Back from the holiday-park operator. They want a wheel-legged companion robot to lend to guests. It balances on two wheels at the ends of two jointed legs, follows its guest by camera, talks, and shows a pair of eyes on a screen. They run the fleet themselves and mend it in their own workshops. They would take 1,000 a year.

What they need:

- It stands 450 mm tall at most, handle included, and no wider than 550 mm, for garden gates. Mass 15 kg, since one person lifts it into a car.
- A 48 V system with a mean draw of 65 W, running five hours on a charge. Desk staff change a flat battery within three minutes.
- 2.5 m/s on the flat, to keep up with a jogger. It climbs a 1 in 5 grass slope with a 3 kg bag on its carrying handle.
- 120 mm free under the body as it stands. It can raise and lower itself by at least 90 mm, to meet a child's eye or a bench.
- Guests snatch it up: the handle must take 480 N upward at the middle of the grip.
- Switched off, it sits by itself without falling, bag included.
- Rain showers, wet grass and dirt. No cable may show outside.
- ISO 13482 applies. They want a stop that cuts the drives whatever the software is doing.
- Their software runs on a module that is already chosen: 70 x 44 x 13 mm, 12 V, 15 W, four M3 screws on 63 x 34 mm, cooled through its flat underside.
- A failed leg drive is exchanged in the park's workshop within two hours, with hand tools.

On our side: we build small robots, we assemble them by hand with a small crew, and we have no paint shop.

**Design reasoning**

**What the legs have to carry**

My first tally comes to more than 15 kg, so I size the drives for 20 kg with the bag: 196 N, or 98 N a leg. Links of 155 and 122 mm give a hip-to-axle distance of 228 mm standing, 158 mm crouched and 265 mm stretched. That is a stroke of 106 mm.

The knee works hardest in the deepest crouch. With the hip over the axle, the knee then lies 111 mm off the load's line and needs 98 x 0.111 = 10.9 N m. The hip needs 98 N times its horizontal offset from the wheel's contact. That offset is 6 mm standing, and 14 N m would cover 140 mm.

So one actuator rated at 14 N m serves all four joints, which also gives the workshop one set of spare parts. Its frameless motor gives 2.4 N m all day and 6.7 N m briefly. One planetary stage of 6:1, less 3%, makes that 14 and 39 N m. A 20:1 gearbox would allow a smaller motor, but rotor inertia counts with the ratio squared, 400 against 36, and a balancing leg must yield to bumps. At peak each sun tooth carries 6.7 / (3 x 0.008) = 279 N, about 156 MPa at the root (279 / (7 x 0.8 x 0.32)). Case-hardened 16MnCr5 endures some 430 MPa there.

At standing height 39 N m at the knee holds 39 / 0.075 = 520 N, which I take as the landing load. The hip's output bearing lies 126 mm inboard of the tyre's middle, so it sees 66 N m. A crossed roller bearing of 50 x 66 x 8 then carries 0.52 + 2 x 66 / 58 = 2.8 kN, against a rating of 5.1 kN. It can be the joint's only bearing.

**Keeping the knee motor at the hip**

A motor at the knee would hang at least 0.68 kg of copper, iron and magnets on the end of the thigh, for the hip to swing. I put the knee actuator outboard of the hip one, on the same axis, and drive the shank through a parallelogram: a 22 mm crank, a 155 mm rod and a 22 mm lever. A belt would need a tensioner.

The crank moves between 54 and 131 degrees from the thigh, so it stays well away from dead centre. At the worse end the rod carries 39 / (0.022 x sin 131°) = 2.35 kN. Its eyes, with 33 mm² left beside the bush, see 71 MPa. The 9 x 6 bar buckles at about 4.7 kN. Rod, crank and cheek are 7075, which yields at about 500 MPa. The pull lies 14 mm outboard of the knee drive's own output bearing and loads it with 2.35 + 2 x 2.35 x 14 / 58 = 3.5 kN, still under 5.1 kN.

Rod and wheel both push outboard of the shank. In the 520 N landing the rod carries 39 / (0.022 x sin 96°) = 1.78 kN, so the outer knee bearing takes up to (1.78 x 22.5 + 0.52 x 69.5) / 13.5 = 5.6 kN. A 12 x 21 x 5 ball bearing stands about 1 kN. A dry composite bush, 8 mm long on a 12 mm pin, sees 59 MPa and takes about 140 in slow movement, so I use two flanged bushes. A milled thigh and a bolted cheek hold the pin at both ends.

**Wheels**

On the slope, with a tenth of the weight as rolling drag on grass, the robot needs 196 x (0.196 + 0.098) = 58 N, or 2.7 N m a wheel. A geared motor in the shank would bring backlash, and a balancing wheel reverses its torque all the time. A direct outer-rotor hub motor of 3.6 N m has none. Its winding is for 2,100 deg/s at 48 V, at which a 190 mm tyre runs 3.5 m/s. With the pack nearly empty, at 39 V, that leaves 2.8 m/s, where a winding for 1,800 deg/s would leave 2.4. It takes a sixth more current for the same torque: 3.6 N m at full speed is 132 W, or 2.8 A plus losses, in a lead for 10 A. The tyre is rubber over a foam insert, so it can't go flat.

**A body hung on its hips**

The two hip actuators stand back to back, bolted through the side plates into a common spacer. They are the frame's cross beam, so a separate chassis would only add mass. The side plates carry the battery tray, the bulkhead with the main board, and a bent bridge under the handle.

The grip lies behind the handle's rear feet, so a 480 N snatch puts 480 x 82 / 66 = 596 N on the rear pair and pushes the front pair down. The rear screws therefore pass through the bridge. Its 3 mm 5052 sheet sees 298 x 14 / 32 = 130 MPa beside the screw hole, under a yield of about 190 MPa.

The customer's module makes 15 W. Inside a closed shell that heat would stay there, so the module lies on an extruded sink whose 15 fins hang out under the chin. With about 0.07 m² of fin at 10 W/m²K it runs some 21 K over the air. Hanging fins with gaps of 4.6 mm reach that only while the small blower runs. A belly roller reaches 24 mm lower than the fins and touches ground first.

**Shells without paint**

At 1,000 a year I injection-mould the shells in ASA, in their final colour. Vacuum-formed skins couldn't carry the screw bosses and the half lap at the seam. Moulding asks for draft and even walls, 2.4 mm on the body. Roof, flanks and back are one piece that laps over the belly, so rain runs down past that seam. The collars are the same left and right. Thighs and shanks are milled from plate and round parts turned, because those sizes have to hold bearings and gears.

**Leads, stop and parking**

Each knee's 5 mm lead passes through the hollow hip in a steel tube of 7 mm bore, which keeps it off the spinning sun. From there a 4 mm lead runs inside the leg to the wheel, and crosses the knee under a hood. Six equal driver boards serve the four joints and two wheels.

The latching power button sits in the gate circuit of the drives' supply switch. Released, it cuts the drives without asking the controller.

Brakes on four joints would add mass. Instead the robot folds its legs and sits back on its wheels and two free knee wheels, and a sprung ball in each hip clicks past a ridge.

**Building and mending it**

The order is spacer, hip actuators and plates; bridge and bulkhead; upper shell; tray, collars and belly; then the legs, whose leads are drawn through the hips. The face follows, then the battery and its hatch. The face comes off with four screws and is the service door to the plugs on main board and computer. The battery slides out behind a hatch with two screws.

**Against the brief**

- Height: met as it stands, 448 mm; with its legs fully stretched it is 484 mm. Width: met, 476 mm over the hub caps.
- Mass: missed. I estimate 16.8 kg, 12% over. Four equal actuators are the price of common spares. Smaller hip drives must bring it down, at the cost of those spares, and shanks and wheels must be lightened too: both hip motors together weigh only 2 x 0.68 = 1.4 kg, 1.8 kg is over, and larger cells and parking brakes add more. Whether all this reaches 15 kg is to be worked out.
- 48 V supply: met; the pack's nominal voltage is 46.8 V. Mean draw of 65 W: to be tested.
- Five hours: missed once the pack ages. 46.8 V x 7 Ah = 328 Wh gives 5.04 h at 65 W when new, and 4.0 h with a fifth of the capacity gone. It needs larger cells, which cost mass and, as the pack fills the height under the hip drives, a deeper belly; its shape is to be worked out.
- Battery change in three minutes: to be tested.
- 2.5 m/s: met by calculation, 3.5 m/s at 48 V and 2.8 m/s at 39 V, with the pack nearly empty; that end is to be tested. Slope with bag: met by calculation, 2.7 of 3.6 N m.
- Clearance: met, 136 mm under the roller. Stroke: met, 106 mm.
- Handle, 480 N: the bridge holds by calculation; the moulded handle and its inserts are to be tested.
- Sitting when off: missed on a slope, where it rolls away; on the level, to be tested. I estimate 3 N m of hold a hip. All four wheels run free, so it must be parked on level ground. The knee wheels need small brakes that close when the power goes, and open to let it drive its wheels back under the body and get up; their place and their leads are to be worked out, and their hold on a slope is to be tested.
- Rain and dirt: missed at the knee, elsewhere to be tested. The mouth where the shank leaves the thigh is open, and dirt will reach the knee. A folding rubber gaiter from thigh to shank, round rod and cable, must close it to dirt and fingers; its folds and its room beside the tyre are to be worked out, and whether it keeps fingers out is to be tested.
- No cable outside: none runs outside the covers. Whether the knee's lead can be seen through that open mouth is to be tested.
- Stop: met in the circuit. ISO 13482: missed for now, as a robot that is balancing falls when its drives are cut, and the button is small and on the back; the assessment is still to be done. A large button, sunk into the roof to stay under 450 mm, must make it sit down first, and a timer outside the software then cut the drives; the button's room among the leads over the hips is to be worked out, and the delay, and a fall while the software hangs, are to be tested.
- Module: met for size and screws; its temperature is to be tested.
- Balancing, following, talking, eyes: cameras, microphones, loudspeaker and screen are in the model; how they and the software perform is to be tested.
- Assembly by our small crew: not shown. 1,000 robots a year mean 4,000 leg drives built by hand, and the hours for them are to be worked out.
- Drive exchange in two hours: to be tested for a knee drive, missed for a hip drive. A knee drive comes off from outside after the thigh, which the same six bolts hold, but its soldered lead has to be unplugged behind the face and drawn out through the hip. A hip drive means taking off the leg and opening the body, which I don't expect to fit into two hours. The side plates must let it out sideways, with the shells left on; its new seat, and a new place for the hip's stops, which that opening cuts away, are to be worked out.

One more weak spot: the encoders read the rotors, so each joint has to find its zero at a stop when the robot wakes. How it does so from its seat, without tipping over or pinching a guest, is to be worked out.

None of the changes named above is in the model that follows yet, and all of them hold up its release.

design.py (build123d, millimetres) builds the pieces and their assembly, and ends with product, the parts list, where each made piece names the folder of its shop programs. Its other words: bodies: what moves as one, the first standing still; joins: how the copies of a body hold; joints: a tree, each at 0 in the pose drawn; loops: pins that close a linkage; couples: gears, screws, belts and cables; followers: pushed along until they touch; rolls: how it runs on the floor; cables: drawn only; order: each copy with the way it comes from, and how far; show: about six seconds of the product at work; along: threaded on before the wire is fixed; yearly: how many are made in a year; spec: the ratings, loads, sizes and flows of such a product; drives: what moves each axis; tools: tool points with their payload; balances: it walks, flies, swims or balances; tolerances: datums, sizes and fits that matter, by piece. Part 1 of 4:

FILE: design.py
"""Wheel-legged companion robot: a balancing body on two legs, each with a hip, a rod-driven knee and a hub motor."""

import functools
import math
from bisect import bisect
from itertools import accumulate

from build123d import *


# ---------------------------------------------------------------- skeleton
# The left leg is at +x. In a leg's pieces z is the distance from the robot's middle plane, and x runs along the link.
TYRE_D = 190
THIGH_L, THIGH_SLOPE = 155, 58.5  # slopes as the robot stands
SHANK_L, SHANK_SLOPE = 122, 52
CRANK_R = 22  # crank and knee lever alike: a parallelogram
CRANK_ANGLE = 96  # from the thigh
HEEL_R, HEEL_ANGLE = 44, 124  # the knee wheel's place on the shank
HIP_RANGE = 45  # each way
KNEE_BEND, KNEE_STRETCH = 42, 35
STOP_MARGIN = 2  # degrees from the end of a range to its buffer


def polar(r, angle, about=(0, 0)):
    return about[0] + r * math.cos(math.radians(angle)), about[1] + r * math.sin(math.radians(angle))


def circle_of(r, count, first=0):
    return [polar(r, first + k * 360 / count) for k in range(count)]


AXLE = (0, TYRE_D / 2)  # y, z
KNEE = polar(SHANK_L, SHANK_SLOPE, AXLE)
HIP = polar(THIGH_L, 180 - THIGH_SLOPE, KNEE)
THIGH_WAY, SHANK_WAY = -THIGH_SLOPE, 180 + SHANK_SLOPE
CRANK_WAY = THIGH_WAY + CRANK_ANGLE
HEEL = polar(HEEL_R, SHANK_WAY + HEEL_ANGLE, KNEE)
CRANK_EYE, LEVER_EYE = polar(CRANK_R, CRANK_WAY, HIP), polar(CRANK_R, CRANK_WAY, KNEE)

# ---------------------------------------------------------------- fastenings
CLEAR = {3: 3.4, 4: 4.5, 5: 5.5}  # ISO 273, medium
SINK = {3: 6.72, 4: 8.96}  # ISO 10642 heads
PITCH = {3: 0.5, 4: 0.7}
PILOT, SMALL_PILOT, INSERT_D = 2.3, 1.7, 4  # for thread-forming screws and M3 inserts in plastics
DOWEL_D, DOWEL_L, DOWEL_SLIP = 4, 10, 4.03
PRESS = 0.03  # interference between made pieces
TIGHT = 0.02  # comes off the seat of a bearing or a dowel
SNUG = 0.012  # the same for a small bearing
SLIP = 0.04  # comes off a spigot
OVERSIZE = 0.03  # of a wrapped bush as sold: its seat is nominal, and its bore closes by as much
NIP = 0.15  # a seat is so much shorter than the bearing ring that is clamped in it
LEAD = 0.4  # lead-in chamfer
GAP = 0.2  # round a moulding
DRAFT, LEAST_DRAFT = 1, 0.6  # degrees; the least on deep cores and ribs
RIB = 1.5

# ---------------------------------------------------------------- body
# Above the seam to the belly, rows along y: half width, underside, top.
BODY_HALF = 88.5
BODY_ROWS = [(y, BODY_HALF, 190, top) for y, top in ((-138, 443), (-100, 443), (-74, 441), (-48, 439), (-22, 435), (4, 431), (30, 425), (58, 417), (76, 408), (94, 398))]
BODY_WIDEST, BODY_FULL = 258, (6.5, 6.5)
BODY_FRONT_R, BODY_REAR_R = 30, 34
BODY_FRONT, BODY_REAR = BODY_ROWS[0][0], BODY_ROWS[-1][0]
WALL = 2.4
SPLIT_Z, LAP = 266, 2.6  # the seam to the belly, a half lap
BELLY_TOP = SPLIT_Z - GAP
BELLY_FOOT_Y, BELLY_FLOOR, FLOOR_SLOPE, BELLY_EDGE_R = -108, 162, 10, 23  # the belly's floor rises from the chin's foot
BELLY_TAPER, BELLY_CORNER_R = (7, 7, 3.5), 41  # how far flanks, chin and back have come in at the floor, and its front corners there
COLLAR_START, COLLAR_R, COLLAR_END = 78.5, 76, 103
COLLAR_HOLE = 2 * (COLLAR_R + 2 * GAP)
COLLAR_SCREWS = [(-62, -24), (62, -24), (-65, 12), (65, 12)]  # from the hip
COLLAR_SCREW_SEAT, COLLAR_BORE, COLLAR_SLEEVE = 70.6, 122, 94
COLLAR_PANEL, COLLAR_RIBS = (-50, 25), (31, 33.5, 36, 38.5, 41)  # heights from the hip, and degrees below it
EAR_ROWS = [(-115.5, 25, 392, 440), (-94, 26, 391, 441), (-78, 23, 394, 437), (-62, 18, 399, 431), (-46, 12, 405, 425)]
EAR_X, EAR_MID, EAR_FULL, EAR_WALL = 68, 415, (2.3, 2.3), 2
EAR_EYE, EAR_LOOK, EAR_SEAT, EAR_HOLE = (90, -104, 412), 62, -4.5, 12.4  # the side camera, its angle from straight ahead, its seat and its hole
EAR_RISE, EAR_SCREWS, EAR_WINDOW = 30, (-82, -69), ((-99.5, 412), 18)  # the ear's screws point out and up by this angle, at these y
SIDE_PLUG = (-106, 375, 24, 11)  # y, z, length, width
SIDE_PLUG_SEAT, SIDE_PLUG_T = 84.5, 3
STRIP_Y, STRIP_L, STRIP_W, STRIP_SEAT, STRIP_FLOOR = -95, 96, 15, 440.5, 2
MICROPHONES = (-28, 0, 28)
TOP_KEY_Y, TOP_KEY_L, TOP_KEY_W, TOP_KEY_SEAT = -110, 32, 11, 442
TOUCH_PAD = (22, 6, 1.6)  # under the top key
LENS_AT, LENS_LOOK, LENS_TILT, LENS_L, LENS_W, LENS_SEAT, LENS_T = (75.8, -123.5, 216), 46, 7.7, 43, 17, -1.4, 2.4
CHIN_SLOT_Z, CHIN_SLOT_L, SPEAKER_SEAT = 227, 58, -132.2
HANDLE_PATH = [(56, -34, 420), (47, 86, 436)]  # nose and corner of one side
HANDLE_W, HANDLE_H, HANDLE_BEND, HANDLE_WALL, HANDLE_START = 25, 22, 20, 3.6, -11
HANDLE_FEET, HANDLE_FOOT_D, HANDLE_SEAT = [(53, 4, 421), (48, 70, 388)], 12, 3
SCOOP_AXIS, SCOOP_R, SCOOP_W, SCOOP_EDGE_R, SCOOP_LEAN = (105, 470), 81, 68, 4, 15  # room for the fingers under the grip
HATCH_HALF, HATCH_SILL, HATCH_SEAT = 64, 204.5, 3
HATCH_TOP = SPLIT_Z - 0.8  # clear of the gates' marks on hatch and shell
BUTTON_AT, SOCKET_AT, ANTENNAS = (22, 39), (-22, 39), [(x, 79) for x in (-24, 24)]  # on the back, from the seam up
DRAINS = [(64, -88), (40, -22)]  # at the belly's low points

# ---------------------------------------------------------------- face: x across, y up, z out of the seam
FACE_ORIGIN, FACE_TILT = (0, -123, 338), 3
FACE_ROWS = [(0, 85, -104, 103), (7, 84.8, -103.7, 102.5), (14, 84.3, -102.8, 101), (20, 83, -100, 98), (25, 80.5, -95, 94), (27, 77, -90, 89)]  # z, half width, foot, top
FACE_WIDEST, FACE_FULL, FACE_FRONT = -30, (5, 3.8), FACE_ROWS[-1][0]
SCREEN_Y, SCREEN_W, SCREEN_H, SCREEN_R, SCREEN_SEAT = -3, 142, 96, 11, 22
DISPLAY_W, DISPLAY_H, DISPLAY_T, DISPLAY_SEAT = 142, 86, 4.5, 19.5
DISPLAY_SCREWS, DISPLAY_LUG_T = [(x, 57) for x in (-52, 52)] + [(x, -57) for x in (-18, 18)], 1.5  # from the screen's middle
CAMERA_Y, CAMERA_W, CAMERA_H, CAMERA_SEAT = 68, 60, 24, 21.5
BROW_Y, BROW_W, BROW_H = 85, 28, 7
LIGHT_SENSOR_X, LIGHT_SENSOR_D = 19, 6  # beside the camera
GAUGE_AT, GAUGE_W, GAUGE_H, GAUGE_NUB = (-48, -70), 26, 12, (2, 5)
GAUGE_LIGHTS = [(k - 1.5) * 5.2 for k in range(4)]
GAUGE_BOARD, GAUGE_HOLES, GAUGE_HOLE = (41, 14), [(x, -1) for x in (-17, 17)], 2.4
RANGER_AT, RANGER_PITCH = (48, -70), 16
MODULE_SEAT = 19  # of the boards behind the face
PANE_T = 2
FACE_SEAM, FACE_FLANGE, GASKET_T, GASKET_END = 1.3, 6, 2, -70  # the gasket is squeezed by a third; under the chin the seam is open and drains
FACE_TONGUE, TONGUE_W = (74.6, 77.6), 7.4  # x of the tongues that are screwed under the side plugs
FACE_FOOT_SCREWS, FACE_FOOT = [(x, -106) for x in (-64, 64)], (-84.2, -81)  # reached through the belly; the feet's y on the face

# ---------------------------------------------------------------- frame and what it carries
PLATE_T = 4
PLATE_OUTLINE = [(-88, 220, 10), (45, 220, 10), (56, 336, 10), (22, 388, 10), (-88, 388, 10)]  # y, z, radius
PLATE_EAR = [(40, 330, 9), (68, 350, 9), (68, 372, 9), PLATE_OUTLINE[3]]  # carries the handle's bridge
BRIDGE_Y, BRIDGE_Z, BRIDGE_T = (50, 77), (342, 385), 3
BRIDGE_SCREWS = [(69, 350), (69, 368)]
RESISTOR, RESISTOR_SCREWS = (80, 24, 10), [(x, sum(BRIDGE_Y) / 2) for x in (-35, 35)]  # under the bridge
BULKHEAD_Y, BULKHEAD_T, BULKHEAD_Z, BULKHEAD_FLANGE = -68, 2, (274, 384), 24
BULKHEAD_SCREWS = [(-84, 286), (-84, 372)]
MAIN_W, MAIN_EDGES, MAIN_Z, MAIN_LIFT = 108, (-50, 68), 329, 6
DRIVE_SOCKETS, DRIVE_SOCKET_Y, DRIVE_PEG = (-30, -10, 10, 30), 53, (7.3, 3)  # Mega-Fit, along the main board's top edge
BATTERY_PLUG, COMPUTER_PLUG, GAUGE_PLUG, BUTTON_PLUG, CHARGE_PLUG, BRAKE_PLUG = (28, -40), (-26, -42), (-45, -22), (-45, 22), (47, 14), (2, -43)
MAIN_HOLES = [(x, y) for x in (-49, 49) for y in (-45, 45)]
BOARD_T, BOARD_HOLE = 1.6, 3.2
BATTERY = (102, 146, 56)
BATTERY_Y, BATTERY_Z = -76, 206.5  # its nose and underside
BATTERY_MID = BATTERY_Z + BATTERY[2] / 2
BATTERY_GRIP = (64, 18, 6)
BATTERY_PAD, BATTERY_PAD_Z, BATTERY_PAD_Y = (60, 8, 4), BATTERY_Z + 46, BATTERY_Y + BATTERY[1] + 2.7  # squeezed by a third
TRAY_WALL, TRAY_END, TRAY_FLARE, TRAY_PILOT_DEPTH = 2.2, 64, 1, 9.8
TRAY_FLOOR = BATTERY_Z - 2.6  # where the belly is screwed on
HATCH_SCREWS = [(x, BATTERY_MID) for x in (-57.5, 57.5)]
CONTACT_RISE, CONTACT_FLANGE, CONTACT_BOSS, CONTACT_SCREWS = 8, (44, 16, 3), 6.5, (-17, 17)  # the battery's socket, above the pack's middle
TRAY_SCREWS = [(y, BATTERY_MID) for y in (-56, 44)]  # y, z, through the side plates
BELLY_SCREWS, BELLY_SEAT = [(x, y) for x in (-56.5, 56.5) for y in (-16, 24)], TRAY_FLOOR - 3
SINK_Y, SINK_TOP, SINK_BASE = (-132, -33), 194, 4
ARCH_HALF, ARCH_R, ARCH_FOOT = 33, 18, (65.5, 171, -10)  # the arch under the chin: its flat, its shoulders, and the round of its feet
FIN_COUNT, FIN_PITCH, FIN_T, FIN_TIP, FIN_RAKE = 15, 7, 2.4, 160, 33  # the fins hang out of the arch
SINK_SCREWS = [(x, y) for x in (-31.5, 31.5) for y in (-68, -44)]
BLOWER, BLOWER_Y, BLOWER_MOUTH, BLOWER_EYE = (60, 60, 10), -26, (56, 8), (33, 38)  # it lies on the belly's floor, and blows forward through the fins
BLOWER_SCREWS = [(x, 55) for x in (-25, 25)]
COMPUTER, COMPUTER_Y = (70, 44, 13), -103
COMPUTER_SCREWS = [(x, COMPUTER_Y + y) for x in (-31.5, 31.5) for y in (-17, 17)]
ROLLER_AT, ROLLER_D, ROLLER_W, ROLLER_PIN_L = (-82, 147), 22, 14, 22
FORK_SCREWS, FORK_SEAT = [(3.5, -18), (-3.5, 18)], 6.7

# ---------------------------------------------------------------- leg actuator: z from its back toward its output
HIP_X = 10
ACT_D, ACT_WAIST, ACT_PILOT = 114, 104, 80
ACT_BACK, ACT_FACE, ACT_OUT = 2.5, 52, 58
ACT_BOLTS = circle_of(54, 6, 30)
SKIRT_D, SKIRT_L = 117, 4.5  # round the actuator's back, on hip spacer and coupling
BACK_SCREWS, BACK_TAP = circle_of(53, 3, 60), 6.3
CASE_DOWEL, CASE_DOWEL_D, CASE_DOWEL_L, CASE_DOWEL_SEAT = polar(53.5, 120), 3, 12, 5  # clocks the back on the housing, and the actuator on its seat
KEY_W, KEY_L, KEY_PLAY = 7, 4, 0.1  # the stators' keys
STATOR_D, STATOR_BORE, STATOR_Z, STACK, END_TURNS = 100, 75, 16, 15, 6
ROTOR_D, ROTOR_BORE, ROTOR_Z, ROTOR_L = 73.8, 62, 14, 19
MODULE, SUN_TEETH, PLANET_TEETH, RING_TEETH, BACKLASH = 0.8, 20, 40, 100, 0.06
RATIO = 1 + RING_TEETH / SUN_TEETH
ORBIT = MODULE * (SUN_TEETH + PLANET_TEETH) / 2
GEAR_Z, GEAR_W, RING_D = 38, 7, 95
GEAR_TOP = GEAR_Z + GEAR_W
RING_SCREWS = circle_of(44.5, 6)
CROSS_D, CROSS_OD, CROSS_W = 50, 66, 8  # crossed roller bearing
CROSS_Z = ACT_OUT - CROSS_W
CLAMP_T, CLAMP_SCREWS, CLAMP_TAP = 4, circle_of(36.5, 6, 30), 6.6
CARRIER_Z, OUT_PILOT, OUT_BOSS = 45.5, 26, 57
OUT_SCREWS, OUT_DOWEL, OUT_DOWEL_FLOOR = circle_of(19, 6, 30), polar(19, 120), 51.5
PLANET_PIN_D, PLANET_PIN_END, NEEDLE_OD, NEEDLE_W = 6, 5, 10, 8
CAGE_TOP, CAGE_T, CAGE_POSTS, CAGE_POST_D, CAGE_TAP = GEAR_TOP - NEEDLE_W - 0.2, 3, circle_of(22, 3, 60), 11, 8.2
GUARD_D, GUARD_WALL, GUARD_START, GUARD_END = 8, 0.5, -1.5, 51
ROTOR_BEARINGS = (3, 19)
ENCODER_OD, ENCODER_ID, ENCODER_T, ENCODER_RISE = 60, 52, 2, 4.5  # its face over the driver board's underside
DRIVER_Z, DRIVER_D, DRIVER_BORE, DRIVER_FLAT = 5.5, 92, 28, 42
DRIVER_SCREWS = [polar(41, a) for a in (23, 157, 235, 305)]
PHASE_R, PHASE_ANGLES = 42, (45, 90, 135)
PHASES = [polar(PHASE_R, a) for a in PHASE_ANGLES]
LEAD_IN, LEAD_OUT, WINDOW_W = -42, 22, 18  # x of the two rows of holes in which leads are soldered to the driver board
POWER_HOLES, POWER_HOLE = (-5.6, -1.6), 2.1
PAD_T = 0.5
COUPLING_T, FLANGE_BOSS = 7, 2
KNEE_X = HIP_X + ACT_OUT + COUPLING_T
PLATE_X = HIP_X + ACT_FACE
STOP_ROOM = 51  # radius inside the case bolts' heads
HIP_LUGS, HIP_LUG_R, HIP_LUG_W, HIP_BUFFER = (0, 120, 240), 45.2, 8, (10, 4, 7)  # a buffer: along the lug, thick, tall
KNEE_LUG_W, KNEE_BUFFER_R, KNEE_BUFFER, ABUTMENT_T = 12, 41.7, (12, 12, 11), 9
# Parked, each hip lies at the nose-down end of its range, where a ridge on the coupling has passed a sprung ball: it holds 3 N m.
DETENT_WAY, DETENT_X, DETENT_PASS = -130, 72.6, 2.6  # the ball's place, and the degrees by which the ridge has passed it
RIDGE_H, RIDGE_R, RIDGE_TOP = 1.2, 1.5, 6.8
PLUNGER_D, PLUNGER_L, BALL_D, BALL_STROKE = 8, 16, 5, 1.5
PLUNGER_BLOCK, PLUNGER_BLOCK_R, PLUNGER_SCREWS = (12, 25, 12), 66.5, (-8.5, 8.5)

# ---------------------------------------------------------------- thigh and shank
# Outlines are belts round circles (x, y, radius), anticlockwise; a negative radius is a hollow.
DRUM_R = 60
KNEE_R = 22
THIGH_SKIN = [(0, 0, DRUM_R), (88, -76, -50), (THIGH_L, 0, KNEE_R), (THIGH_L - 17, 19, 11), (41, 66, -8), (20, 65, 11), (6, 69, 11)]
DRUM_START, THIGH_IN, THIGH_SEAM, THIGH_OUT = 99, 107, 145, 157
THIGH_BEVEL, COVER_WALL, FELT_T = 8, 2, 2
KNEE_MOUTH, KNEE_MOUTH_R, KNEE_BOSS = (THIGH_L - 39, THIGH_L - 26), 6, (103, 159)  # where the mouth opens in front and behind; the faces of the round bosses
DRUM_RING_D, DRUM_CAP_D, DRUM_FLOOR = 88, 66, 150.5
THIGH_FRAME = [(0, 0, ACT_D / 2), (88, -76, -53), (107, -16, 6), (107, 18, 6), (75, 85, -52)]
THIGH_FLOOR, RING_X, RING_T = 109, KNEE_X + ACT_FACE, 8
CHEEK_IN, CHEEK_OUT, CHEEK_T = 113.5, 146.5, 4
CHEEK_DOWELS, CHEEK_SCREWS = [(80, 0), (108, 0)], [(89, 0), (99, 0)]
COVER_SCREWS = [(72, 19), (102, 15)]
DRUM_SCREW_X, DRUM_SCREW_ANGLE, TAB_BACK = 141, 218, -6.4
KNEE_STOPS = [(CRANK_ANGLE + 180 + way * (travel + STOP_MARGIN), way) for travel, way in ((KNEE_BEND, -1), (KNEE_STRETCH, 1))]  # where the crank's lug stops, and the way it comes
CRANK_X = KNEE_X + ACT_OUT
ROD_X, ROD_T, ROD_PIN_D, BUSH_OD = 140, 6, 8, 10
SHANK_IN, SHANK_OUT, SHANK_COVER_T = 114, 139, 3
SHANK_HEAD_R, SHANK_BOSS_R, SHANK_EDGE, STUB_D = 19, 29, 0.5, 30
LEVER_AT, HEEL_AT = polar(CRANK_R, CRANK_WAY - SHANK_WAY), polar(HEEL_R, HEEL_ANGLE)
SHANK_SCREWS = [(44, -16.5), (76, 18)]
KNEE_PIN_D, KNEE_BUSH_X, KNEE_PLAY = 12, 115.5, 0.1  # the inner flange's face, and the play at each flange
KNEE_BUSH_OD, KNEE_BUSH_L, KNEE_BUSH_LEAD, KNEE_FLANGE_D, KNEE_FLANGE_T = 14, 9, 0.6, 20, 1
AXLE_SCREWS, AXLE_PILOT = circle_of(20.5, 6, 30), 30

# ---------------------------------------------------------------- wheels
TYRE_X, TYRE_W, RIM_D, BEAD_W = 190, 60, 126, 52
LUG_COUNT, LUG_H, TYRE_CROWN = 20, 8, 1.6
CARCASS, TREAD_T, BEAD_T, BEAD_H, BEAD_GROOVE = 2, 2.2, 11, 5.5, (129.6, 133)
NECK_D, NECK_END = 52, 151
HUB_BEARING_X, HUB_WALL_X, HUB_LID_X, HUB_LID_T = 156.5, 161.5, 210, 5
HUB_BORE, HUB_SCREWS = 113, circle_of(60, 8)
HUB_STATOR_D, HUB_STATOR_BORE, HUB_STACK, HUB_STATOR_X = 104, 76, 12, 180
HUB_DRIVER_X, HUB_SEAT_X, HUB_SEAT_D, LID_BEARING_X = 206.5, 201, 22, 215.5
BLOCK_TOP, BLOCK_SEAT, BLOCK_R, WHEEL_RING_D = 232, 221, 77, 110
KNEE_TYRE_D, KNEE_TYRE_W, KNEE_TYRE_X, KNEE_RIM_D, KNEE_CAP_D, KNEE_LUGS = 68, 24, 172, 46, 40, 14
STUB_BEARING_X = 165
LEG_CABLE_D, WHEEL_CABLE_D = 5, 4
KNEE_CABLE_X, THIGH_SOCKET_AT, THIGH_SOCKET, SHANK_GRIP = 141.5, (90, -12), (14, 11, 9), (58, -4)  # the wheel's cable crosses the knee from this socket to this grip
AXLE_MOUTH_X, WHEEL_SOCKET_X, WHEEL_PLUG_L = 146, 134, 12

# Ball bearings: bore, outside, width.
BEARINGS = {"608": (8, 22, 7), "6801": (12, 21, 5), "6803": (17, 26, 5), "6805": (25, 37, 7)}
# DIN 471 circlips by shaft: thickness, groove, lug height, back width.
CIRCLIPS = {8: (0.8, 7.6, 3.2, 1.5), 12: (1, 11.5, 3.3, 1.8), 17: (1, 16.2, 3.8, 2.3)}

CUT = Mode.SUBTRACT


# ================================================================ features that many pieces share
def spin(profile, mode=Mode.ADD):
    """Revolves corners (diameter, z) about z."""
    with BuildSketch(Plane.XZ) as half:
        Polygon(*[(d / 2, z) for d, z in profile], align=None)
    return revolve(half.sketch, Axis.Z, mode=mode)


def tube(bore, outside, z0, z1):
    return [(bore, z0), (outside, z0), (outside, z1), (bore, z1)]


def slab(sketch, z0, z1, mode=Mode.ADD, on=Plane.XY):
    """Extrudes a flat sketch from z0 to z1 of a plane."""
    return extrude(on.offset(z0) * sketch, z1 - z0, dir=on.z_dir, mode=mode)


def discs(points, d):
    with BuildSketch() as flat:
        with Locations(*points):
            Circle(d / 2)
    return flat.sketch


def pad(w, h, r=0, at=(0, 0), turn=0):
    """A rectangle with round corners; with r half of a side, a slot."""
    with BuildSketch() as flat:
        with Locations(at):
            if not r:
                Rectangle(w, h, rotation=turn)
            elif 2 * r < min(w, h):
                RectangleRounded(w, h, r, rotation=turn)
            else:
                SlotOverall(max(w, h), min(w, h), rotation=turn + 90 * (h > w))
    return flat.sketch


def outline(corners):
    with BuildSketch() as flat:
        Polygon(*corners, align=None)
    return flat.sketch


def belt_runs(circles, inset=0.0):
    """Start, end and direction of each straight run of a belt that goes anticlockwise round circles (x, y, radius)."""
    wheels = [(Vector(x, y), r - inset) for x, y, r in circles]
    runs = []
    for (a, ra), (b, rb) in zip(wheels, wheels[1:] + wheels[:1]):
        way = (b - a).normalized().rotate(Axis.Z, math.degrees(math.asin((ra - rb) / (b - a).length)))
        out = Vector(way.Y, -way.X)
        runs.append((a + out * ra, b + out * rb, way))
    return runs


def belt(circles, inset=0.0):
    """The face inside that belt."""
    runs = belt_runs(circles, inset)
    with BuildSketch() as flat:
        with BuildLine():
            for (start, end, way), (onward, _, _) in zip(runs, runs[1:] + runs[:1]):
                Line(start, end)
                TangentArc(end, onward, tangent=way)
        make_face()
    return flat.sketch


def holes(points, d, z0, z1, on=Plane.XY):
    slab(discs(points, d), z0, z1, CUT, on)


def posts(points, d, z0, z1, on=Plane.XY, mode=Mode.ADD):
    slab(discs(points, d), z0, z1, mode, on)


def slope(degrees):
    return math.tan(math.radians(degrees))


def drawn(sketch, z0, z1, mode=Mode.ADD, on=Plane.XY, draft=DRAFT):
    """Extrudes a flat sketch from z0 to z1 of a plane, narrowing by the draft."""
    return extrude(on.offset(z0) * sketch, abs(z1 - z0), dir=on.z_dir * math.copysign(1, z1 - z0), taper=draft, mode=mode)


def cones(points, d, z0, z1, mode=Mode.ADD, on=Plane.XY, draft=LEAST_DRAFT):
    """Moulded bosses and cored holes: d across at z0, they widen toward z1."""
    cone = spin([(0, z0), (d, z0), (d + 2 * abs(z1 - z0) * slope(draft), z1), (0, z1)], Mode.PRIVATE)
    add([on * Pos(*p) * cone for p in points], mode=mode)


def countersinks(points, m, top, bottom, on=Plane.XY, mode=CUT):
    """Clearance holes for ISO 10642 screws whose heads lie flush at top."""
    way = math.copysign(1, bottom - top)
    hole = spin([(0, top - way), (SINK[m], top - way), (SINK[m], top), (CLEAR[m], top + way * (SINK[m] - CLEAR[m]) / 2), (CLEAR[m], bottom), (0, bottom)], Mode.PRIVATE)
    add([on * Pos(*p) * hole for p in points], mode=mode)


def blind_taps(points, m, top, depth):
    """Tapped holes from top (depth is negative downward), drilled three pitches deeper."""
    holes(points, m, top, top + depth)
    holes(points, m - PITCH[m], top, top + depth + math.copysign(3 * PITCH[m], depth))


def flare(bottom, z0, top, z1, mode=Mode.ADD, on=Plane.XY):
    """A straight loft between two flat sketches."""
    return loft([on.offset(z0) * bottom, on.offset(z1) * top], ruled=True, mode=mode)


def section(half, low, high, mid, powers, draft=0):
    """A full, rounded outline, widest at mid, from where it leans in by the draft. Powers, above and below: 2 an ellipse, 6 nearly square."""
    edges, spans = [], 28 if draft else 16
    for rise, power in zip((high - mid, low - mid), powers):
        turns, lean = [k * math.pi / 400 for k in range(401)], abs(rise) * slope(draft)
        ups = [abs(math.sin(t)) ** (2 / power) if 0 < k < 400 else 0 for k, t in enumerate(turns)]
        fine = [Vector((half - lean * u) * math.copysign(abs(math.cos(t)) ** (2 / power), math.cos(t)), mid + rise * u) for t, u in zip(turns, ups)]
        run = [0, *accumulate((b - a).length for a, b in zip(fine, fine[1:]))]
        spots = [(bisect(run, s := run[-1] * k / spans) - 1, s) for k in range(1, spans)]
        points = [fine[0], *(fine[i] + (fine[i + 1] - fine[i]) * ((s - run[i]) / (run[i + 1] - run[i])) for i, s in spots), fine[-1]]
        ways = [Vector(-lean, way * rise).normalized() * (run[-1] / spans) for way in (1, -1)]
        edges.append(Edge.make_spline(points, ways, parameters=list(range(spans + 1)), scale=False))
    return Wire(edges)


def hull(rows, mid, powers, front_r, rear_r, wall=0.0, x=0, draft=0):
    """A smooth solid along y through rows (y, half width, underside, top), its ends rounded; with wall, the room inside it. With draft, flanks and back lean in above the seam."""
    def row(y):
        k = min(max(bisect([r[0] for r in rows], y), 1), len(rows) - 1)
        a, b = rows[k - 1], rows[k]
        return [u + (v - u) * (y - a[0]) / (b[0] - a[0]) for u, v in zip(a[1:], b[1:])]

    bends = [math.radians(a) for a in (6, 20, 34, 48, 62, 76, 90)]
    reach = lambda a: math.cos(a) / math.cos(bends[0])
    nose = [(rows[0][0] + front_r - (front_r - wall) * reach(a), front_r - (front_r - wall) * math.sin(a)) for a in bends]
    tail = [(rows[-1][0] - rear_r + (rear_r - wall) * reach(a), rear_r - (rear_r - wall) * math.sin(a)) for a in bends[::-1]]
    wires = []
    for y, inset in nose + [(r[0], wall) for r in rows if nose[-1][0] + 5 < r[0] < tail[0][0] - 5] + tail:
        (half, low, high), lean = row(y), draft * min(max(y / tail[0][0], 0), 1)
        wires.append(Pos(x, y, SPLIT_Z) * Rot(90 + lean, 0, 0) * Pos(0, -SPLIT_Z) * section(half - inset, low + inset, high - inset, mid, powers, draft))
    return Solid.make_loft(wires)


def looking(at, angle, down=0):
    """A plane whose z looks outward, so many degrees from straight ahead; its y is up."""
    sideways, ahead = polar(1, 90 - angle)
    level, fall = polar(1, down)
    return Plane(at, x_dir=(ahead, sideways, 0), z_dir=(sideways * level, -ahead * level, -fall))


def flank(side, centre=(0, 0), way=0):
    """The plane of a leg's piece: z runs outward from the middle plane, x along way."""
    return Plane((0, *centre), x_dir=(0, *polar(1, way)), z_dir=(side, 0, 0))


def mirrored(piece, about=Plane.XZ):
    with BuildPart() as twin:
        add(mirror(piece, about, mode=Mode.PRIVATE))
    return twin.part


FACE = looking(FACE_ORIGIN, 0, -FACE_TILT)
FLOOR = Plane((0, BELLY_FOOT_Y, BELLY_FLOOR), x_dir=(1, 0, 0), z_dir=(0, *polar(1, 90 + FLOOR_SLOPE)))  # the belly's underside
BLOWER_SEAT = Plane(FLOOR.location * Pos(0, BLOWER_Y - BELLY_FOOT_Y, WALL))
BACK = Plane((0, 0, 0), x_dir=(-1, 0, 0), z_dir=(0, 1, 0))
REAR_WALL = Plane((0, BODY_REAR, SPLIT_Z), x_dir=(-1, 0, 0), z_dir=(0, *polar(1, DRAFT)))
SPEAKER_WALL = looking((0, SPEAKER_SEAT, CHIN_SLOT_Z - 4), 0, 4)
FOOT_PLANE = Plane(FACE.from_local_coords((0, FACE_FOOT[0], 0)), x_dir=(1, 0, 0), z_dir=FACE.y_dir)  # under the face's feet
FOOT_SPOTS = [FOOT_PLANE.intersect(Axis((x, y, 0), (0, 0, 1))) for x, y in FACE_FOOT_SCREWS]
CHIN_SEAT = round(FOOT_SPOTS[0].Z - 3.5)
EAR_PLANES = {s: looking((s * EAR_EYE[0], *EAR_EYE[1:]), s * EAR_LOOK) for s in (1, -1)}
LENS_PLANES = {s: looking((s * LENS_AT[0], *LENS_AT[1:]), s * LENS_LOOK, LENS_TILT) for s in (1, -1)}


def both(points):
    """Points with their twins on the other side."""
    return [(s * x, *rest) for s in (1, -1) for x, *rest in points]


# ================================================================ shells, face and handle
@functools.cache
def body_skin(wall=0.0):
    return hull(BODY_ROWS, BODY_WIDEST, BODY_FULL, BODY_FRONT_R, BODY_REAR_R, wall, draft=DRAFT)


def belly_plan(inset, tilt=0, flank=0, chin=0, back=0, corner=BODY_FRONT_R):
    """A section of the belly, with y from the chin's foot."""
    half, along = BODY_HALF - flank, lambda y: (y - BELLY_FOOT_Y) / polar(1, tilt)[0]
    front, rear = along(BODY_FRONT + chin) + corner, along(BODY_REAR - back) - BODY_REAR_R
    return belt([(half - corner, front, corner), (half - BODY_REAR_R, rear, BODY_REAR_R), (BODY_REAR_R - half, rear, BODY_REAR_R), (corner - half, front, corner)], inset)


def seam_plan(inset):
    return Pos(0, BELLY_FOOT_Y) * belly_plan(inset)


@functools.cache
def belly_skin(wall=0.0):
    """A tub on a sloping floor; with wall, the room inside it."""
    with BuildPart() as tub:
        loft([FLOOR.offset(wall) * belly_plan(wall, FLOOR_SLOPE, *BELLY_TAPER, BELLY_CORNER_R), Pos(0, 0, BELLY_TOP) * seam_plan(wall)], ruled=True)
        fillet(tub.faces().sort_by(FLOOR.location.z_axis)[0].edges(), BELLY_EDGE_R - wall)
    return tub.part


@functools.cache
def ear_skin(wall=0.0):
    return hull(EAR_ROWS, EAR_MID, EAR_FULL, 17, 8, wall, EAR_X)


@functools.cache
def ear_screws(side=1):
    """Planes on the shell's inside, whose z points into the ear."""
    out, up = polar(1, EAR_RISE)
    spots = [max((point for point, _ in body_skin(WALL).find_intersection_points(Axis((EAR_X, y, EAR_MID), (out, 0, up)))), key=lambda point: point.X) for y in EAR_SCREWS]
    return [Plane((side * at.X, at.Y, at.Z), x_dir=(0, 1, 0), z_dir=(side * out, 0, up)).offset(0.3) for at in spots]


def face_wire(z, half, low, high, inset=0.0):
    return Pos(0, 0, z) * section(half - inset, low + inset, high - inset, FACE_WIDEST, FACE_FULL)


def face_outline(inset=0.0):
    return Face(face_wire(*FACE_ROWS[0], inset))


def hatch_outline(play):
    top = SPLIT_Z + 10
    return belt([(HATCH_HALF - 8, HATCH_SILL + 5, 5), (HATCH_HALF - 4, top, 5), (4 - HATCH_HALF, top, 5), (8 - HATCH_HALF, HATCH_SILL + 5, 5)], -play)


def between(z0, z1, front=-200, rear=200):
    with BuildPart() as block:
        slab(pad(300, rear - front, 0, (0, (front + rear) / 2)), z0, z1)
    return block.part


def side_plug_outline(play):
    return pad(SIDE_PLUG[3] + 2 * play, SIDE_PLUG[2] + 2 * play, 7, SIDE_PLUG[:2])


def flank_openings(side, reach=95):
    """For a collar, an ear's lead, and a side plug with the screw under it."""
    with BuildPart() as openings:
        posts([HIP], COLLAR_HOLE, side * 70, side * reach, Plane.YZ)
        posts([EAR_WINDOW[0]], EAR_WINDOW[1], side * 60, side * reach, Plane.YZ)
        slab(side_plug_outline(GAP), side * SIDE_PLUG_SEAT, side * reach, on=Plane.YZ)
        countersinks([SIDE_PLUG[:2]], 3, side * SIDE_PLUG_SEAT, side * FACE_TONGUE[0], Plane.YZ, Mode.ADD)
    return openings.part


def rear_openings(reach=2):
    """For the button and the charge socket."""
    with BuildPart() as openings:
        for (x, rise), d in ((BUTTON_AT, 16.2), (SOCKET_AT, 12.2)):
            posts([(x, SPLIT_Z + rise)], d, BODY_REAR - 6, BODY_REAR + reach, BACK)
    return openings.part


def finger_scoop(wall=0.0):
    """A hollow in the roof between the handle's struts, which drains to the back; with wall, its bulge inside the shell."""
    x, z = SCOOP_W / 2 - SCOOP_EDGE_R, SCOOP_EDGE_R - SCOOP_R
    lip_x, lip_z = polar(HANDLE_H, 90 - SCOOP_LEAN, (x, z))
    trough = belt([(*corner, SCOOP_EDGE_R) for corner in ((-x, z), (x, z), (lip_x, lip_z), (-lip_x, lip_z))], -wall)
    with BuildPart() as scoop:
        revolve(Pos(0, *SCOOP_AXIS) * (Plane.XZ * trough), Axis((0, *SCOOP_AXIS), (1, 0, 0)))
    return scoop.part


@functools.cache
def main_shell_moulding():
    """Open below and toward the face."""
    (_, rib_y, rib_z), (plug_y, plug_z) = HANDLE_FEET[0], SIDE_PLUG[:2]
    with BuildPart() as inside:
        add(body_skin(WALL))
        add(finger_scoop(WALL), mode=CUT)
        slab(pad(200, 260) - face_outline(FACE_FLANGE), -FACE_SEAM - WALL, 25, CUT, FACE)  # the flange for the face's gasket
        for x, y, z in both(HANDLE_FEET):  # the rear cups stand on the frame's bridge
            cones([(x, y)], HANDLE_FOOT_D + 4.6, z - HANDLE_SEAT, 450, CUT)
        drawn(pad(200, 2, 0, (0, rib_y)), 435, rib_z - HANDLE_SEAT + 1, CUT, draft=LEAST_DRAFT)  # leads the front feet's push into the flanks
        drawn(pad(STRIP_L + 4, STRIP_W + 4, 10, (0, STRIP_Y)), 445, STRIP_SEAT - STRIP_FLOOR, CUT)
        for side, y in [(side, plug_y + step) for side in (1, -1) for step in (-2.9, 2.9)]:  # ribs on which the face's tongues bear
            flare(pad(16, RIB, 0, (side * (FACE_TONGUE[1] + 8), y)), plug_z - 7, pad(16, RIB + 1, 0, (side * (FACE_TONGUE[1] + 7.9), y)), 420, CUT)
    with BuildPart() as shell:
        add(body_skin())
        add([between(100, SPLIT_Z), finger_scoop()], mode=CUT)
        add(inside.part, mode=CUT)
        slab(pad(200, 260), -FACE_SEAM, 40, CUT, FACE)
        slab(seam_plan(WALL / 2), SPLIT_Z - 1, SPLIT_Z + LAP + GAP, CUT)
        add([flank_openings(1), flank_openings(-1), rear_openings()], mode=CUT)
        for x, y, z in both(HANDLE_FEET):
            holes([(x, y)], CLEAR[5], z - HANDLE_SEAT - 1, z)
            cones([(x, y)], HANDLE_FOOT_D + 2 * GAP, z, 450, CUT)
        slab(pad(STRIP_L + 2 * GAP, STRIP_W + 2 * GAP, 9, (0, STRIP_Y)), STRIP_SEAT, 450, CUT)
        slab(pad(TOP_KEY_L + 2 * GAP, TOP_KEY_W + 2 * GAP, 6, (0, TOP_KEY_Y)), TOP_KEY_SEAT, 450, CUT)
        slab(pad(TOUCH_PAD[0] + 1, TOUCH_PAD[1] + 1, 2, (0, TOP_KEY_Y)), STRIP_SEAT - 5, TOP_KEY_SEAT, CUT)
        holes([(x, STRIP_Y) for x in MICROPHONES], 5, STRIP_SEAT - 5, STRIP_SEAT)
    return shell.part


def make_main_shell():
    with BuildPart() as shell:
        add(main_shell_moulding())
        for plane in ear_screws(1) + ear_screws(-1):
            countersinks([(0, 0)], 3, 0, WALL + 1, plane)
            flare(discs([(0, 0)], SINK[3]), 0, discs([(0, 0)], SINK[3] + 2), -1, CUT, plane)
    return shell.part


@functools.cache
def tunnel(more=0.0):
    """The arch under the chin, back to the blower's wall."""
    x, z, r = ARCH_FOOT
    side = [(100, 140, 3), (100, z + r - 3, 3), ARCH_FOOT, (ARCH_HALF, SINK_TOP - ARCH_R, ARCH_R)]
    with BuildPart() as room:
        slab(belt(side + [(-x, z, r) for x, z, r in side[::-1]], -more), BODY_FRONT - 5, 0, on=BACK)
        slab(pad(300, 100, 0, (0, 50 + more - WALL)), -60, 60, CUT, BLOWER_SEAT)
    return room.part


def blower_port():
    """Through the tunnel's end wall."""
    with BuildPart() as port:
        drawn(pad(BLOWER_MOUTH[0] + 1, 10, 0, (0, BLOWER_SEAT.origin.Y - 4.3)), BLOWER_SEAT.origin.Z - 8, BLOWER_SEAT.origin.Z + BLOWER[2] - 1, draft=3)
    return port.part


def on_floor(points):
    """Places on the blower's seat, as seen from above."""
    return [tuple(BLOWER_SEAT.from_local_coords((x, y, -WALL / 2)))[:2] for x, y in points]


def belly_notches():
    """For the face, the battery's hatch and the collars."""
    with BuildPart() as notches:
        slab(face_outline(-GAP), -FACE_SEAM, 40, on=FACE)
        slab(hatch_outline(GAP), TRAY_END, BODY_REAR + 5, on=BACK)
        for side in (1, -1):
            posts([HIP], COLLAR_HOLE, side * 80, side * 95, Plane.YZ)
    return notches.part


def chin_slot(reach=5):
    """A groove whose middle is open to the loudspeaker."""
    with BuildPart() as slot:
        slab(pad(CHIN_SLOT_L, 3, 1.5, (0, CHIN_SLOT_Z)), BODY_FRONT - reach, SPEAKER_SEAT - 2, on=BACK)
        drawn(pad(32, 2.4, 1.2, (0, CHIN_SLOT_Z)), SPEAKER_SEAT - 2, SPEAKER_SEAT + 1, on=BACK)
    return slot.part


@functools.cache
def make_belly_shell():
    with BuildPart() as foot_tubes:  # they guide the face's screws, and carry its feet
        cones(FACE_FOOT_SCREWS, 12, SPLIT_Z - 5, 150)
        slab(pad(200, 40, 0, (0, FACE_FOOT[0] + 20)), -60, 0, CUT, FACE)
    with BuildPart() as inside:
        add(belly_skin(WALL))
        add([tunnel(WALL), foot_tubes.part], mode=CUT)
        cones(BELLY_SCREWS, 10.6, TRAY_FLOOR, 150, CUT)
        flare(pad(46, 4, 0, (0, -2)), -32, pad(44, 4, 0, (0, -2)), 8, CUT, Plane(SPEAKER_WALL.origin, x_dir=(1, 0, 0), z_dir=SPEAKER_WALL.y_dir))  # loudspeaker seat
        drawn(pad(COMPUTER[0] + 5, COMPUTER[1] + 5, 4, (0, COMPUTER_Y)), SINK_TOP + 1, SINK_TOP + WALL + 3, CUT)  # a kerb keeps drips off the computer
    with BuildPart() as shell:
        add(belly_skin())
        add(inside.part, mode=CUT)
        slab((seam_plan(WALL / 2 + GAP) - seam_plan(WALL)) & pad(300, 300, 0, (0, FACE_ORIGIN[1] + 156)), BELLY_TOP, SPLIT_Z + LAP)  # the lap's inner half
        add([belly_notches(), tunnel(), blower_port()], mode=CUT)
        drawn(pad(COMPUTER[0] + 1.2, COMPUTER[1] + 1.2, 2, (0, COMPUTER_Y)), SINK_TOP - 1, SINK_TOP + 8, CUT)
        for x in range(-15, 16, 5):  # the blower's intake
            slab(pad(3, 2 * math.sqrt((BLOWER_EYE[1] / 2) ** 2 - x * x), 1.5, *on_floor([(x, BLOWER_EYE[0])])), 170, 200, CUT)
        holes(on_floor(BLOWER_SCREWS), 3.6, 170, 200)
        holes(both(DRAINS), 3, 150, SINK_TOP - 8)
        holes(SINK_SCREWS, CLEAR[3], SINK_TOP - 1, SINK_TOP + 5)
        for spots, seat, d in ((FACE_FOOT_SCREWS, CHIN_SEAT, 8), (BELLY_SCREWS, BELLY_SEAT, 6.6)):
            holes(spots, CLEAR[3], seat - 1, seat + 6)
            cones(spots, d, seat, 150, CUT)
        for plane in LENS_PLANES.values():
            flare(pad(LENS_W + GAP, LENS_L + GAP, 9), LENS_SEAT, pad(LENS_W + 6.5, LENS_L + 6.5, 12), LENS_SEAT + 3, CUT, plane)
        add(chin_slot(), mode=CUT)
    return shell.part


@functools.cache
def make_battery_hatch():
    with BuildPart() as inside:
        add(belly_skin(WALL))
        cones(HATCH_SCREWS, 10, TRAY_END, BODY_REAR, CUT, BACK)
        for step in (-3, 3):  # ribs that hold the battery home
            drawn(pad(BATTERY_PAD[0], 2, 0, (0, BATTERY_PAD_Z + step)), BODY_REAR, BATTERY_PAD_Y, CUT, BACK, LEAST_DRAFT)
    with BuildPart() as hatch:
        slab(hatch_outline(0), TRAY_END, BODY_REAR + 5, on=BACK)
        add(belly_skin(), mode=Mode.INTERSECT)
        add([inside.part, between(HATCH_TOP, SPLIT_Z)], mode=CUT)
        holes(HATCH_SCREWS, CLEAR[3], TRAY_END - 1, TRAY_END + 6, BACK)
        cones(HATCH_SCREWS, 6.2, TRAY_END + HATCH_SEAT, BODY_REAR + 1, CUT, BACK)
    return hatch.part


def make_battery_pad():
    with BuildPart() as foam:
        slab(pad(*BATTERY_PAD[:2], 1), 0, BATTERY_PAD[2])
    return foam.part


def gauge_outline(play=0.0):
    """A battery's shape, with its pole."""
    return pad(GAUGE_W + 2 * play, GAUGE_H + 2 * play, 2 + play) + pad(2 * (GAUGE_NUB[0] + play), GAUGE_NUB[1] + 2 * play, 1, (GAUGE_W / 2, 0))


def screen_outline(more):
    return pad(SCREEN_W + 2 * more, SCREEN_H + 2 * more, SCREEN_R + more, (0, SCREEN_Y))


DISPLAY_BOSSES, DISPLAY_BOSS_Z = [(x, SCREEN_Y + y) for x, y in DISPLAY_SCREWS], DISPLAY_SEAT - DISPLAY_T + DISPLAY_LUG_T
TONGUE_AT = FACE.to_local_coords(Vector(0, *SIDE_PLUG[:2]))


def face_room(wall=WALL):
    return Solid.make_loft([face_wire(z - wall * z / FACE_FRONT - (z == 0), *row, wall) for z, *row in FACE_ROWS])


def face_inserts():
    """Planes on tongues and feet, whose z points into the hole."""
    tongues = [Plane((side * FACE_TONGUE[1], TONGUE_AT.Y, TONGUE_AT.Z), z_dir=(-side, 0, 0)) for side in (1, -1)]
    return tongues + [Plane(FACE.to_local_coords(spot), z_dir=FACE.to_local_coords(FACE.origin + Vector(0, 0, 1))) for spot in FOOT_SPOTS]

@functools.cache
def face_moulding():
    gauge_posts = [(GAUGE_AT[0] + x, GAUGE_AT[1] + y) for x, y in GAUGE_HOLES]
    eyes = [(RANGER_AT[0] + s * RANGER_PITCH / 2, RANGER_AT[1]) for s in (-1, 1)]
    (inner, outer), (sole, instep), lining = FACE_TONGUE, FACE_FOOT, FACE_FRONT - WALL
    feet = [FACE.to_local_coords(spot) for spot in FOOT_SPOTS]
    with BuildPart() as inside:
        add(face_room())
        flare(screen_outline(2.2), DISPLAY_SEAT, screen_outline(4.4), lining + 0.5, CUT)
        flare(pad(CAMERA_W + 9, 38, 11, (0, CAMERA_Y + 4)), CAMERA_SEAT - 0.3, pad(CAMERA_W + 22, 42, 13, (0, CAMERA_Y + 2.5)), lining + 0.5, CUT)
        for w, h, y in ((CAMERA_W, CAMERA_H, CAMERA_Y), (BROW_W, BROW_H, BROW_Y)):
            drawn(pad(w + 4, h + 4, h, (0, y)), CAMERA_SEAT, MODULE_SEAT, CUT)
        drawn(pad(GAUGE_W + 6, GAUGE_H + 4, 3, (GAUGE_AT[0] + 1, GAUGE_AT[1])), FACE_FRONT, FACE_FRONT - PANE_T - 2.4, CUT)
        for side in (1, -1):  # thins the wall at the tongues' roots
            drawn(pad(outer - inner + 4, TONGUE_W + 5, 1.5, (side * (inner + outer) / 2, TONGUE_AT.Y)), MODULE_SEAT, SCREEN_SEAT + 1.5)
        cones(eyes, 13, MODULE_SEAT, FACE_FRONT, CUT)
        cones(gauge_posts, 4.8, MODULE_SEAT, FACE_FRONT, CUT)
        cones(DISPLAY_BOSSES, 5, DISPLAY_BOSS_Z, FACE_FRONT, CUT)
    with BuildPart() as tongues:  # behind the side plugs and over the belly
        for side, foot in zip((-1, 1), feet):
            for w, h, at, z in ((outer - inner, TONGUE_W, (side * (inner + outer) / 2, TONGUE_AT.Y), TONGUE_AT.Z), (TONGUE_W, instep - sole, (foot.X, (sole + instep) / 2), foot.Z)):
                more = 2 * (FACE_FRONT - z - 3) * slope(LEAST_DRAFT)
                drawn(pad(w + more, h + more, 0, at), FACE_FRONT, z - 5, draft=LEAST_DRAFT)
    with BuildPart() as face:
        add(Solid.make_loft([face_wire(*row) for row in FACE_ROWS]))
        add(inside.part - tongues.part, mode=CUT)
        add(tongues.part & Box(300, 300, 100, align=(Align.CENTER, Align.CENTER, Align.MAX), mode=Mode.PRIVATE))
        slab(screen_outline(0.5), SCREEN_SEAT, 30, CUT)
        flare(screen_outline(0.5), SCREEN_SEAT + PANE_T, screen_outline(5), FACE_FRONT + 0.5, CUT)
        slab(pad(DISPLAY_W - 9, DISPLAY_H - 9, 2, (0, SCREEN_Y)), 10, 30, CUT)
        slab(pad(CAMERA_W + 1, CAMERA_H + 1, 13, (0, CAMERA_Y)), CAMERA_SEAT, 30, CUT)
        flare(pad(CAMERA_W + 6, 35, 10, (0, CAMERA_Y + 4)), CAMERA_SEAT + PANE_T, pad(CAMERA_W + 22, 43, 13, (0, CAMERA_Y + 2)), FACE_FRONT + 0.5, CUT)
        slab(pad(BROW_W + 0.6, BROW_H + 0.6, 4, (0, BROW_Y)), CAMERA_SEAT, 30, CUT)
        slab(pad(BROW_W - 8, BROW_H - 3, 1, (0, BROW_Y)), 10, 30, CUT)
        holes([(0, CAMERA_Y)], 15, 10, 30)
        holes([(LIGHT_SENSOR_X, CAMERA_Y)], LIGHT_SENSOR_D + 1, 10, 30)
        slab(Pos(*GAUGE_AT) * gauge_outline(0.3), FACE_FRONT - PANE_T, 30, CUT)
        slab(pad(RANGER_PITCH + 19, 19, 10, RANGER_AT), FACE_FRONT - 0.6, 30, CUT)
        for x in GAUGE_LIGHTS:
            slab(pad(3.6, 8, 0.8, (GAUGE_AT[0] + x, GAUGE_AT[1])), 10, 30, CUT)
        holes(gauge_posts, SMALL_PILOT, 10, FACE_FRONT - 2.6)
        holes(DISPLAY_BOSSES, SMALL_PILOT, 10, DISPLAY_BOSS_Z + 6.5)
        for eye in eyes:
            add(Pos(*eye) * spin([(0, 10), (9.2, 10), (9.6, FACE_FRONT - 2), (14.5, FACE_FRONT - 0.5), (0, FACE_FRONT - 0.5)], Mode.PRIVATE), mode=CUT)
    return face.part


def make_face_shell():
    with BuildPart() as face:
        add(face_moulding())
        for plane in face_inserts():
            holes([(0, 0)], INSERT_D, -1, 6, plane)
    return face.part


def make_face_gasket():
    """Between the face's rim and the main shell's flange, open below"""
    with BuildPart() as foam:
        slab((face_outline(1) - face_outline(FACE_FLANGE)) & pad(200, 200, 0, (0, GASKET_END + 100)), 0, GASKET_T)
    return foam.part


HANDLE_RISE = (HANDLE_PATH[1][2] - HANDLE_PATH[0][2]) / (HANDLE_PATH[1][1] - HANDLE_PATH[0][1])
HANDLE_WIDEST = 3 - HANDLE_H / 2
HANDLE_CORNER = HANDLE_PATH[1][0] - HANDLE_BEND + 1.5, HANDLE_PATH[1][1] - HANDLE_BEND
STRUT_PATH = [(49, 60), HANDLE_FEET[1][:2], (43.5, 79)]  # it follows the bend


def raked(level):
    """Lifts what is drawn level onto the handle's slope; what is upright stays so."""
    _, y, z = HANDLE_PATH[0]
    return level.transform_geometry(Matrix([[1, 0, 0, 0], [0, 1, 0, 0], [0, HANDLE_RISE, 1, z - HANDLE_RISE * y], [0, 0, 0, 1]]))


def handle_bar(wall=0.0):
    """The U of the handle; with wall, the channel in its underside."""
    (nose_x, nose_y, _), (x, y), half = HANDLE_PATH[0], HANDLE_CORNER, HANDLE_W / 2
    plan = belt([(nose_x, nose_y, half), (x, y, HANDLE_BEND + half), (-x, y, HANDLE_BEND + half), (-nose_x, nose_y, half), (-x, y, half - HANDLE_BEND), (x, y, half - HANDLE_BEND)], wall)
    with BuildPart() as bar:
        drawn(plan, HANDLE_WIDEST - 4 * bool(wall), HANDLE_H / 2 - wall)
        fillet(bar.edges().group_by(Axis.Z)[-1], 8 - wall)
        if not wall:
            drawn(plan, HANDLE_WIDEST, -HANDLE_H / 2)
            fillet(bar.edges().group_by(Axis.Z)[0], 2.5)
    return raked(bar.part)


def handle_roof(y):
    """Of the channel."""
    return HANDLE_PATH[1][2] + HANDLE_H / 2 - HANDLE_WALL + HANDLE_RISE * (y - HANDLE_PATH[1][1])


def struts(width, z0, z1, into_roof):
    with BuildSketch() as plan:
        SlotArc(ThreePointArc(*STRUT_PATH, mode=Mode.PRIVATE), width)
        mirror(about=Plane.YZ)
    with BuildPart() as pair:
        drawn(plan.sketch, z0, z1, draft=LEAST_DRAFT)
        split(bisect_by=Plane((0, 0, handle_roof(0) + into_roof), z_dir=(0, HANDLE_RISE, -1)))
    return pair.part


@functools.cache
def make_handle():
    (_, _, front_z), (*strut_at, strut_z), grip_y = *HANDLE_FEET, HANDLE_PATH[1][1]
    top = handle_roof(grip_y) + 1
    with BuildPart() as channel:
        add(handle_bar(HANDLE_WALL))
        for x in (-16, 0, 16):  # ribs across the grip
            drawn(pad(2.4, 2 * HANDLE_W, 0, (x, grip_y)), top + 2, top - 17, CUT)
    with BuildPart() as hollows:  # the struts are cored on both sides of their screws
        add(struts(8.6, strut_z - 1, top, 0.4))
        cones(both([strut_at]), 10.8, strut_z - 1, top, CUT)
    with BuildPart() as handle:
        add([handle_bar() - channel.part, struts(HANDLE_FOOT_D + 1.6, top, strut_z, 0.8)])
        add([body_skin(-GAP), between(400, 450, rear=HANDLE_START)], mode=CUT)
        for x, y, z in both(HANDLE_FEET):
            cones([(x, y)], HANDLE_FOOT_D, z, handle_roof(y) + 1 if z == front_z else z + 27)
            cones([(x, y)], 6 - 2 * (handle_roof(y) - z) * slope(LEAST_DRAFT), handle_roof(y) + 0.5, z, CUT)  # for an M5 insert
        add(hollows.part, mode=CUT)
    return handle.part


@functools.cache
def ear_moulding():
    eye = EAR_PLANES[1]
    with BuildPart() as inside:
        add(ear_skin(EAR_WALL))
        slab(pad(60, 60), EAR_SEAT, 20, CUT, eye)  # the camera's seat
        for plane in ear_screws():
            cones([(0, 0)], 6, 0, 20, CUT, plane)
    with BuildPart() as ear:
        add(ear_skin())
        add([inside.part, body_skin()], mode=CUT)
        flare(discs([(0, 0)], 16), EAR_SEAT + EAR_WALL, discs([(0, 0)], 34), EAR_SEAT + EAR_WALL + 10, CUT, eye)
        for plane in ear_screws():
            holes([(0, 0)], PILOT, 0, 8.5, plane)
    return ear.part


def make_ear_left():
    with BuildPart() as ear:
        add(ear_moulding())
        holes([(0, 0)], EAR_HOLE, EAR_SEAT - 1, 1, EAR_PLANES[1])
    return ear.part


def make_ear_right():
    return mirrored(make_ear_left(), Plane.YZ)


COLLAR_SPOTS = [(z, y) for y, z in COLLAR_SCREWS]


def make_collar():
    """Built about the hip with x up. It is the same both ways, so one piece serves both sides. Its skirt reaches into the shells, and sheds the rain outside the frame."""
    bore, outside, (low, high) = COLLAR_BORE, 2 * COLLAR_R, COLLAR_PANEL
    with BuildPart() as collar:
        spin([(outside - 4.4, COLLAR_START), (outside + 0.2, COLLAR_START), (outside, 87.5), (outside - 19, 100), (outside - 21, COLLAR_END - 1), (outside - 24, COLLAR_END), (bore + 0.1, COLLAR_END),
              (bore - 0.1, COLLAR_SLEEVE), (bore + 3.4, COLLAR_SLEEVE), (bore + 3.6, 99.2), (outside - 23.6, 99.2), (outside - 4.8, 86.5)])  # the felt runs in the sleeve
        with BuildPart():
            cones(COLLAR_SPOTS, 9.4, PLATE_X + PLATE_T, COLLAR_END)
            spin([(0, 60), (outside, 60), (outside - 2, 87), (outside - 22, 100), (0, 100)], Mode.INTERSECT)
        with BuildPart(mode=CUT):  # a sunk panel at the front and at the back
            spin([(outside - 4.8, 89.3), (outside - 17.8, 97.9), (outside - 18, 101), (outside, 91)])
            slab(pad(high - low, 200, 0, ((low + high) / 2, 0)), COLLAR_START, COLLAR_END, Mode.INTERSECT)
            for angle in [side * (90 + below) for below in COLLAR_RIBS for side in (1, -1)]:  # a grille at its foot
                slab(pad(30, 1.4, 0, polar(COLLAR_R - 6, angle), angle), COLLAR_START, COLLAR_END, CUT)
        holes(COLLAR_SPOTS, CLEAR[3], PLATE_X, COLLAR_END)
        cones(COLLAR_SPOTS, 6, COLLAR_SCREW_SEAT, COLLAR_END + 1, CUT)
    return collar.part


def key(length, width, height, edge):
    """A small oblong with a soft edge, standing on z = 0."""
    with BuildPart() as oblong:
        slab(pad(length, width, min(length, width) / 2), 0, height)
        fillet(oblong.edges().group_by(Axis.Z)[-1], edge)
    return oblong.part


def make_side_plug():
    """Rubber, squeezed into its pocket over a screw of the face."""
    with BuildPart() as plug:
        slab(pad(SIDE_PLUG[3] + 4 * GAP, SIDE_PLUG[2] + 4 * GAP, 7), 0, SIDE_PLUG_T)
    return plug.part


def make_top_key():
    return key(TOP_KEY_L, TOP_KEY_W, 3, 1.5)


def make_corner_lens():
    """An unlit trim, in the colour of the rings and caps."""
    return key(LENS_W, LENS_L, LENS_T, 1.2)


def pane(sketch):
    with BuildPart() as sheet:
        slab(sketch, 0, PANE_T)
    return sheet.part


def make_screen_window():
    return pane(pad(SCREEN_W, SCREEN_H, SCREEN_R))


def make_camera_window():
    return pane(pad(CAMERA_W, CAMERA_H, CAMERA_H / 2) - discs([(0, 0)], 15) - discs([(LIGHT_SENSOR_X, 0)], LIGHT_SENSOR_D + 0.4))


def make_brow_window():
    """Black to the eye, it passes the infrared lamp's light."""
    return pane(pad(BROW_W, BROW_H, BROW_H / 2))


def make_gauge_window():
    return pane(gauge_outline())


def make_top_strip():
    return pane(pad(STRIP_L, STRIP_W, STRIP_W / 2) - discs([(x, 0) for x in MICROPHONES], 2.5))


# ================================================================ under the chin
def fin_section():
    """The heat sink's extrusion: corners (x, z). Its base follows the arch."""
    arch = lambda x: SINK_TOP - ARCH_R + math.sqrt((ARCH_R - 0.4) ** 2 - (abs(x) - ARCH_HALF) ** 2) if abs(x) > ARCH_HALF else SINK_TOP
    fins = [(k - (FIN_COUNT - 1) / 2) * FIN_PITCH for k in range(FIN_COUNT)]
    back = [(x, round(arch(x), 1)) for x in (fins[-1] + FIN_T / 2, 47, 43, 38, ARCH_HALF)]
    corners = back + [(-x, z) for x, z in back[::-1]]
    for x in fins:
        root = min(SINK_TOP - SINK_BASE, round(arch(min(abs(x + FIN_PITCH / 2) + FIN_PITCH / 3, fins[-1])) - 3))
        corners += [(x - FIN_T / 2, FIN_TIP), (x + FIN_T / 2, FIN_TIP)] + [(x + FIN_T / 2, root), (x + FIN_PITCH - FIN_T / 2, root)] * (x < fins[-1])
    return corners
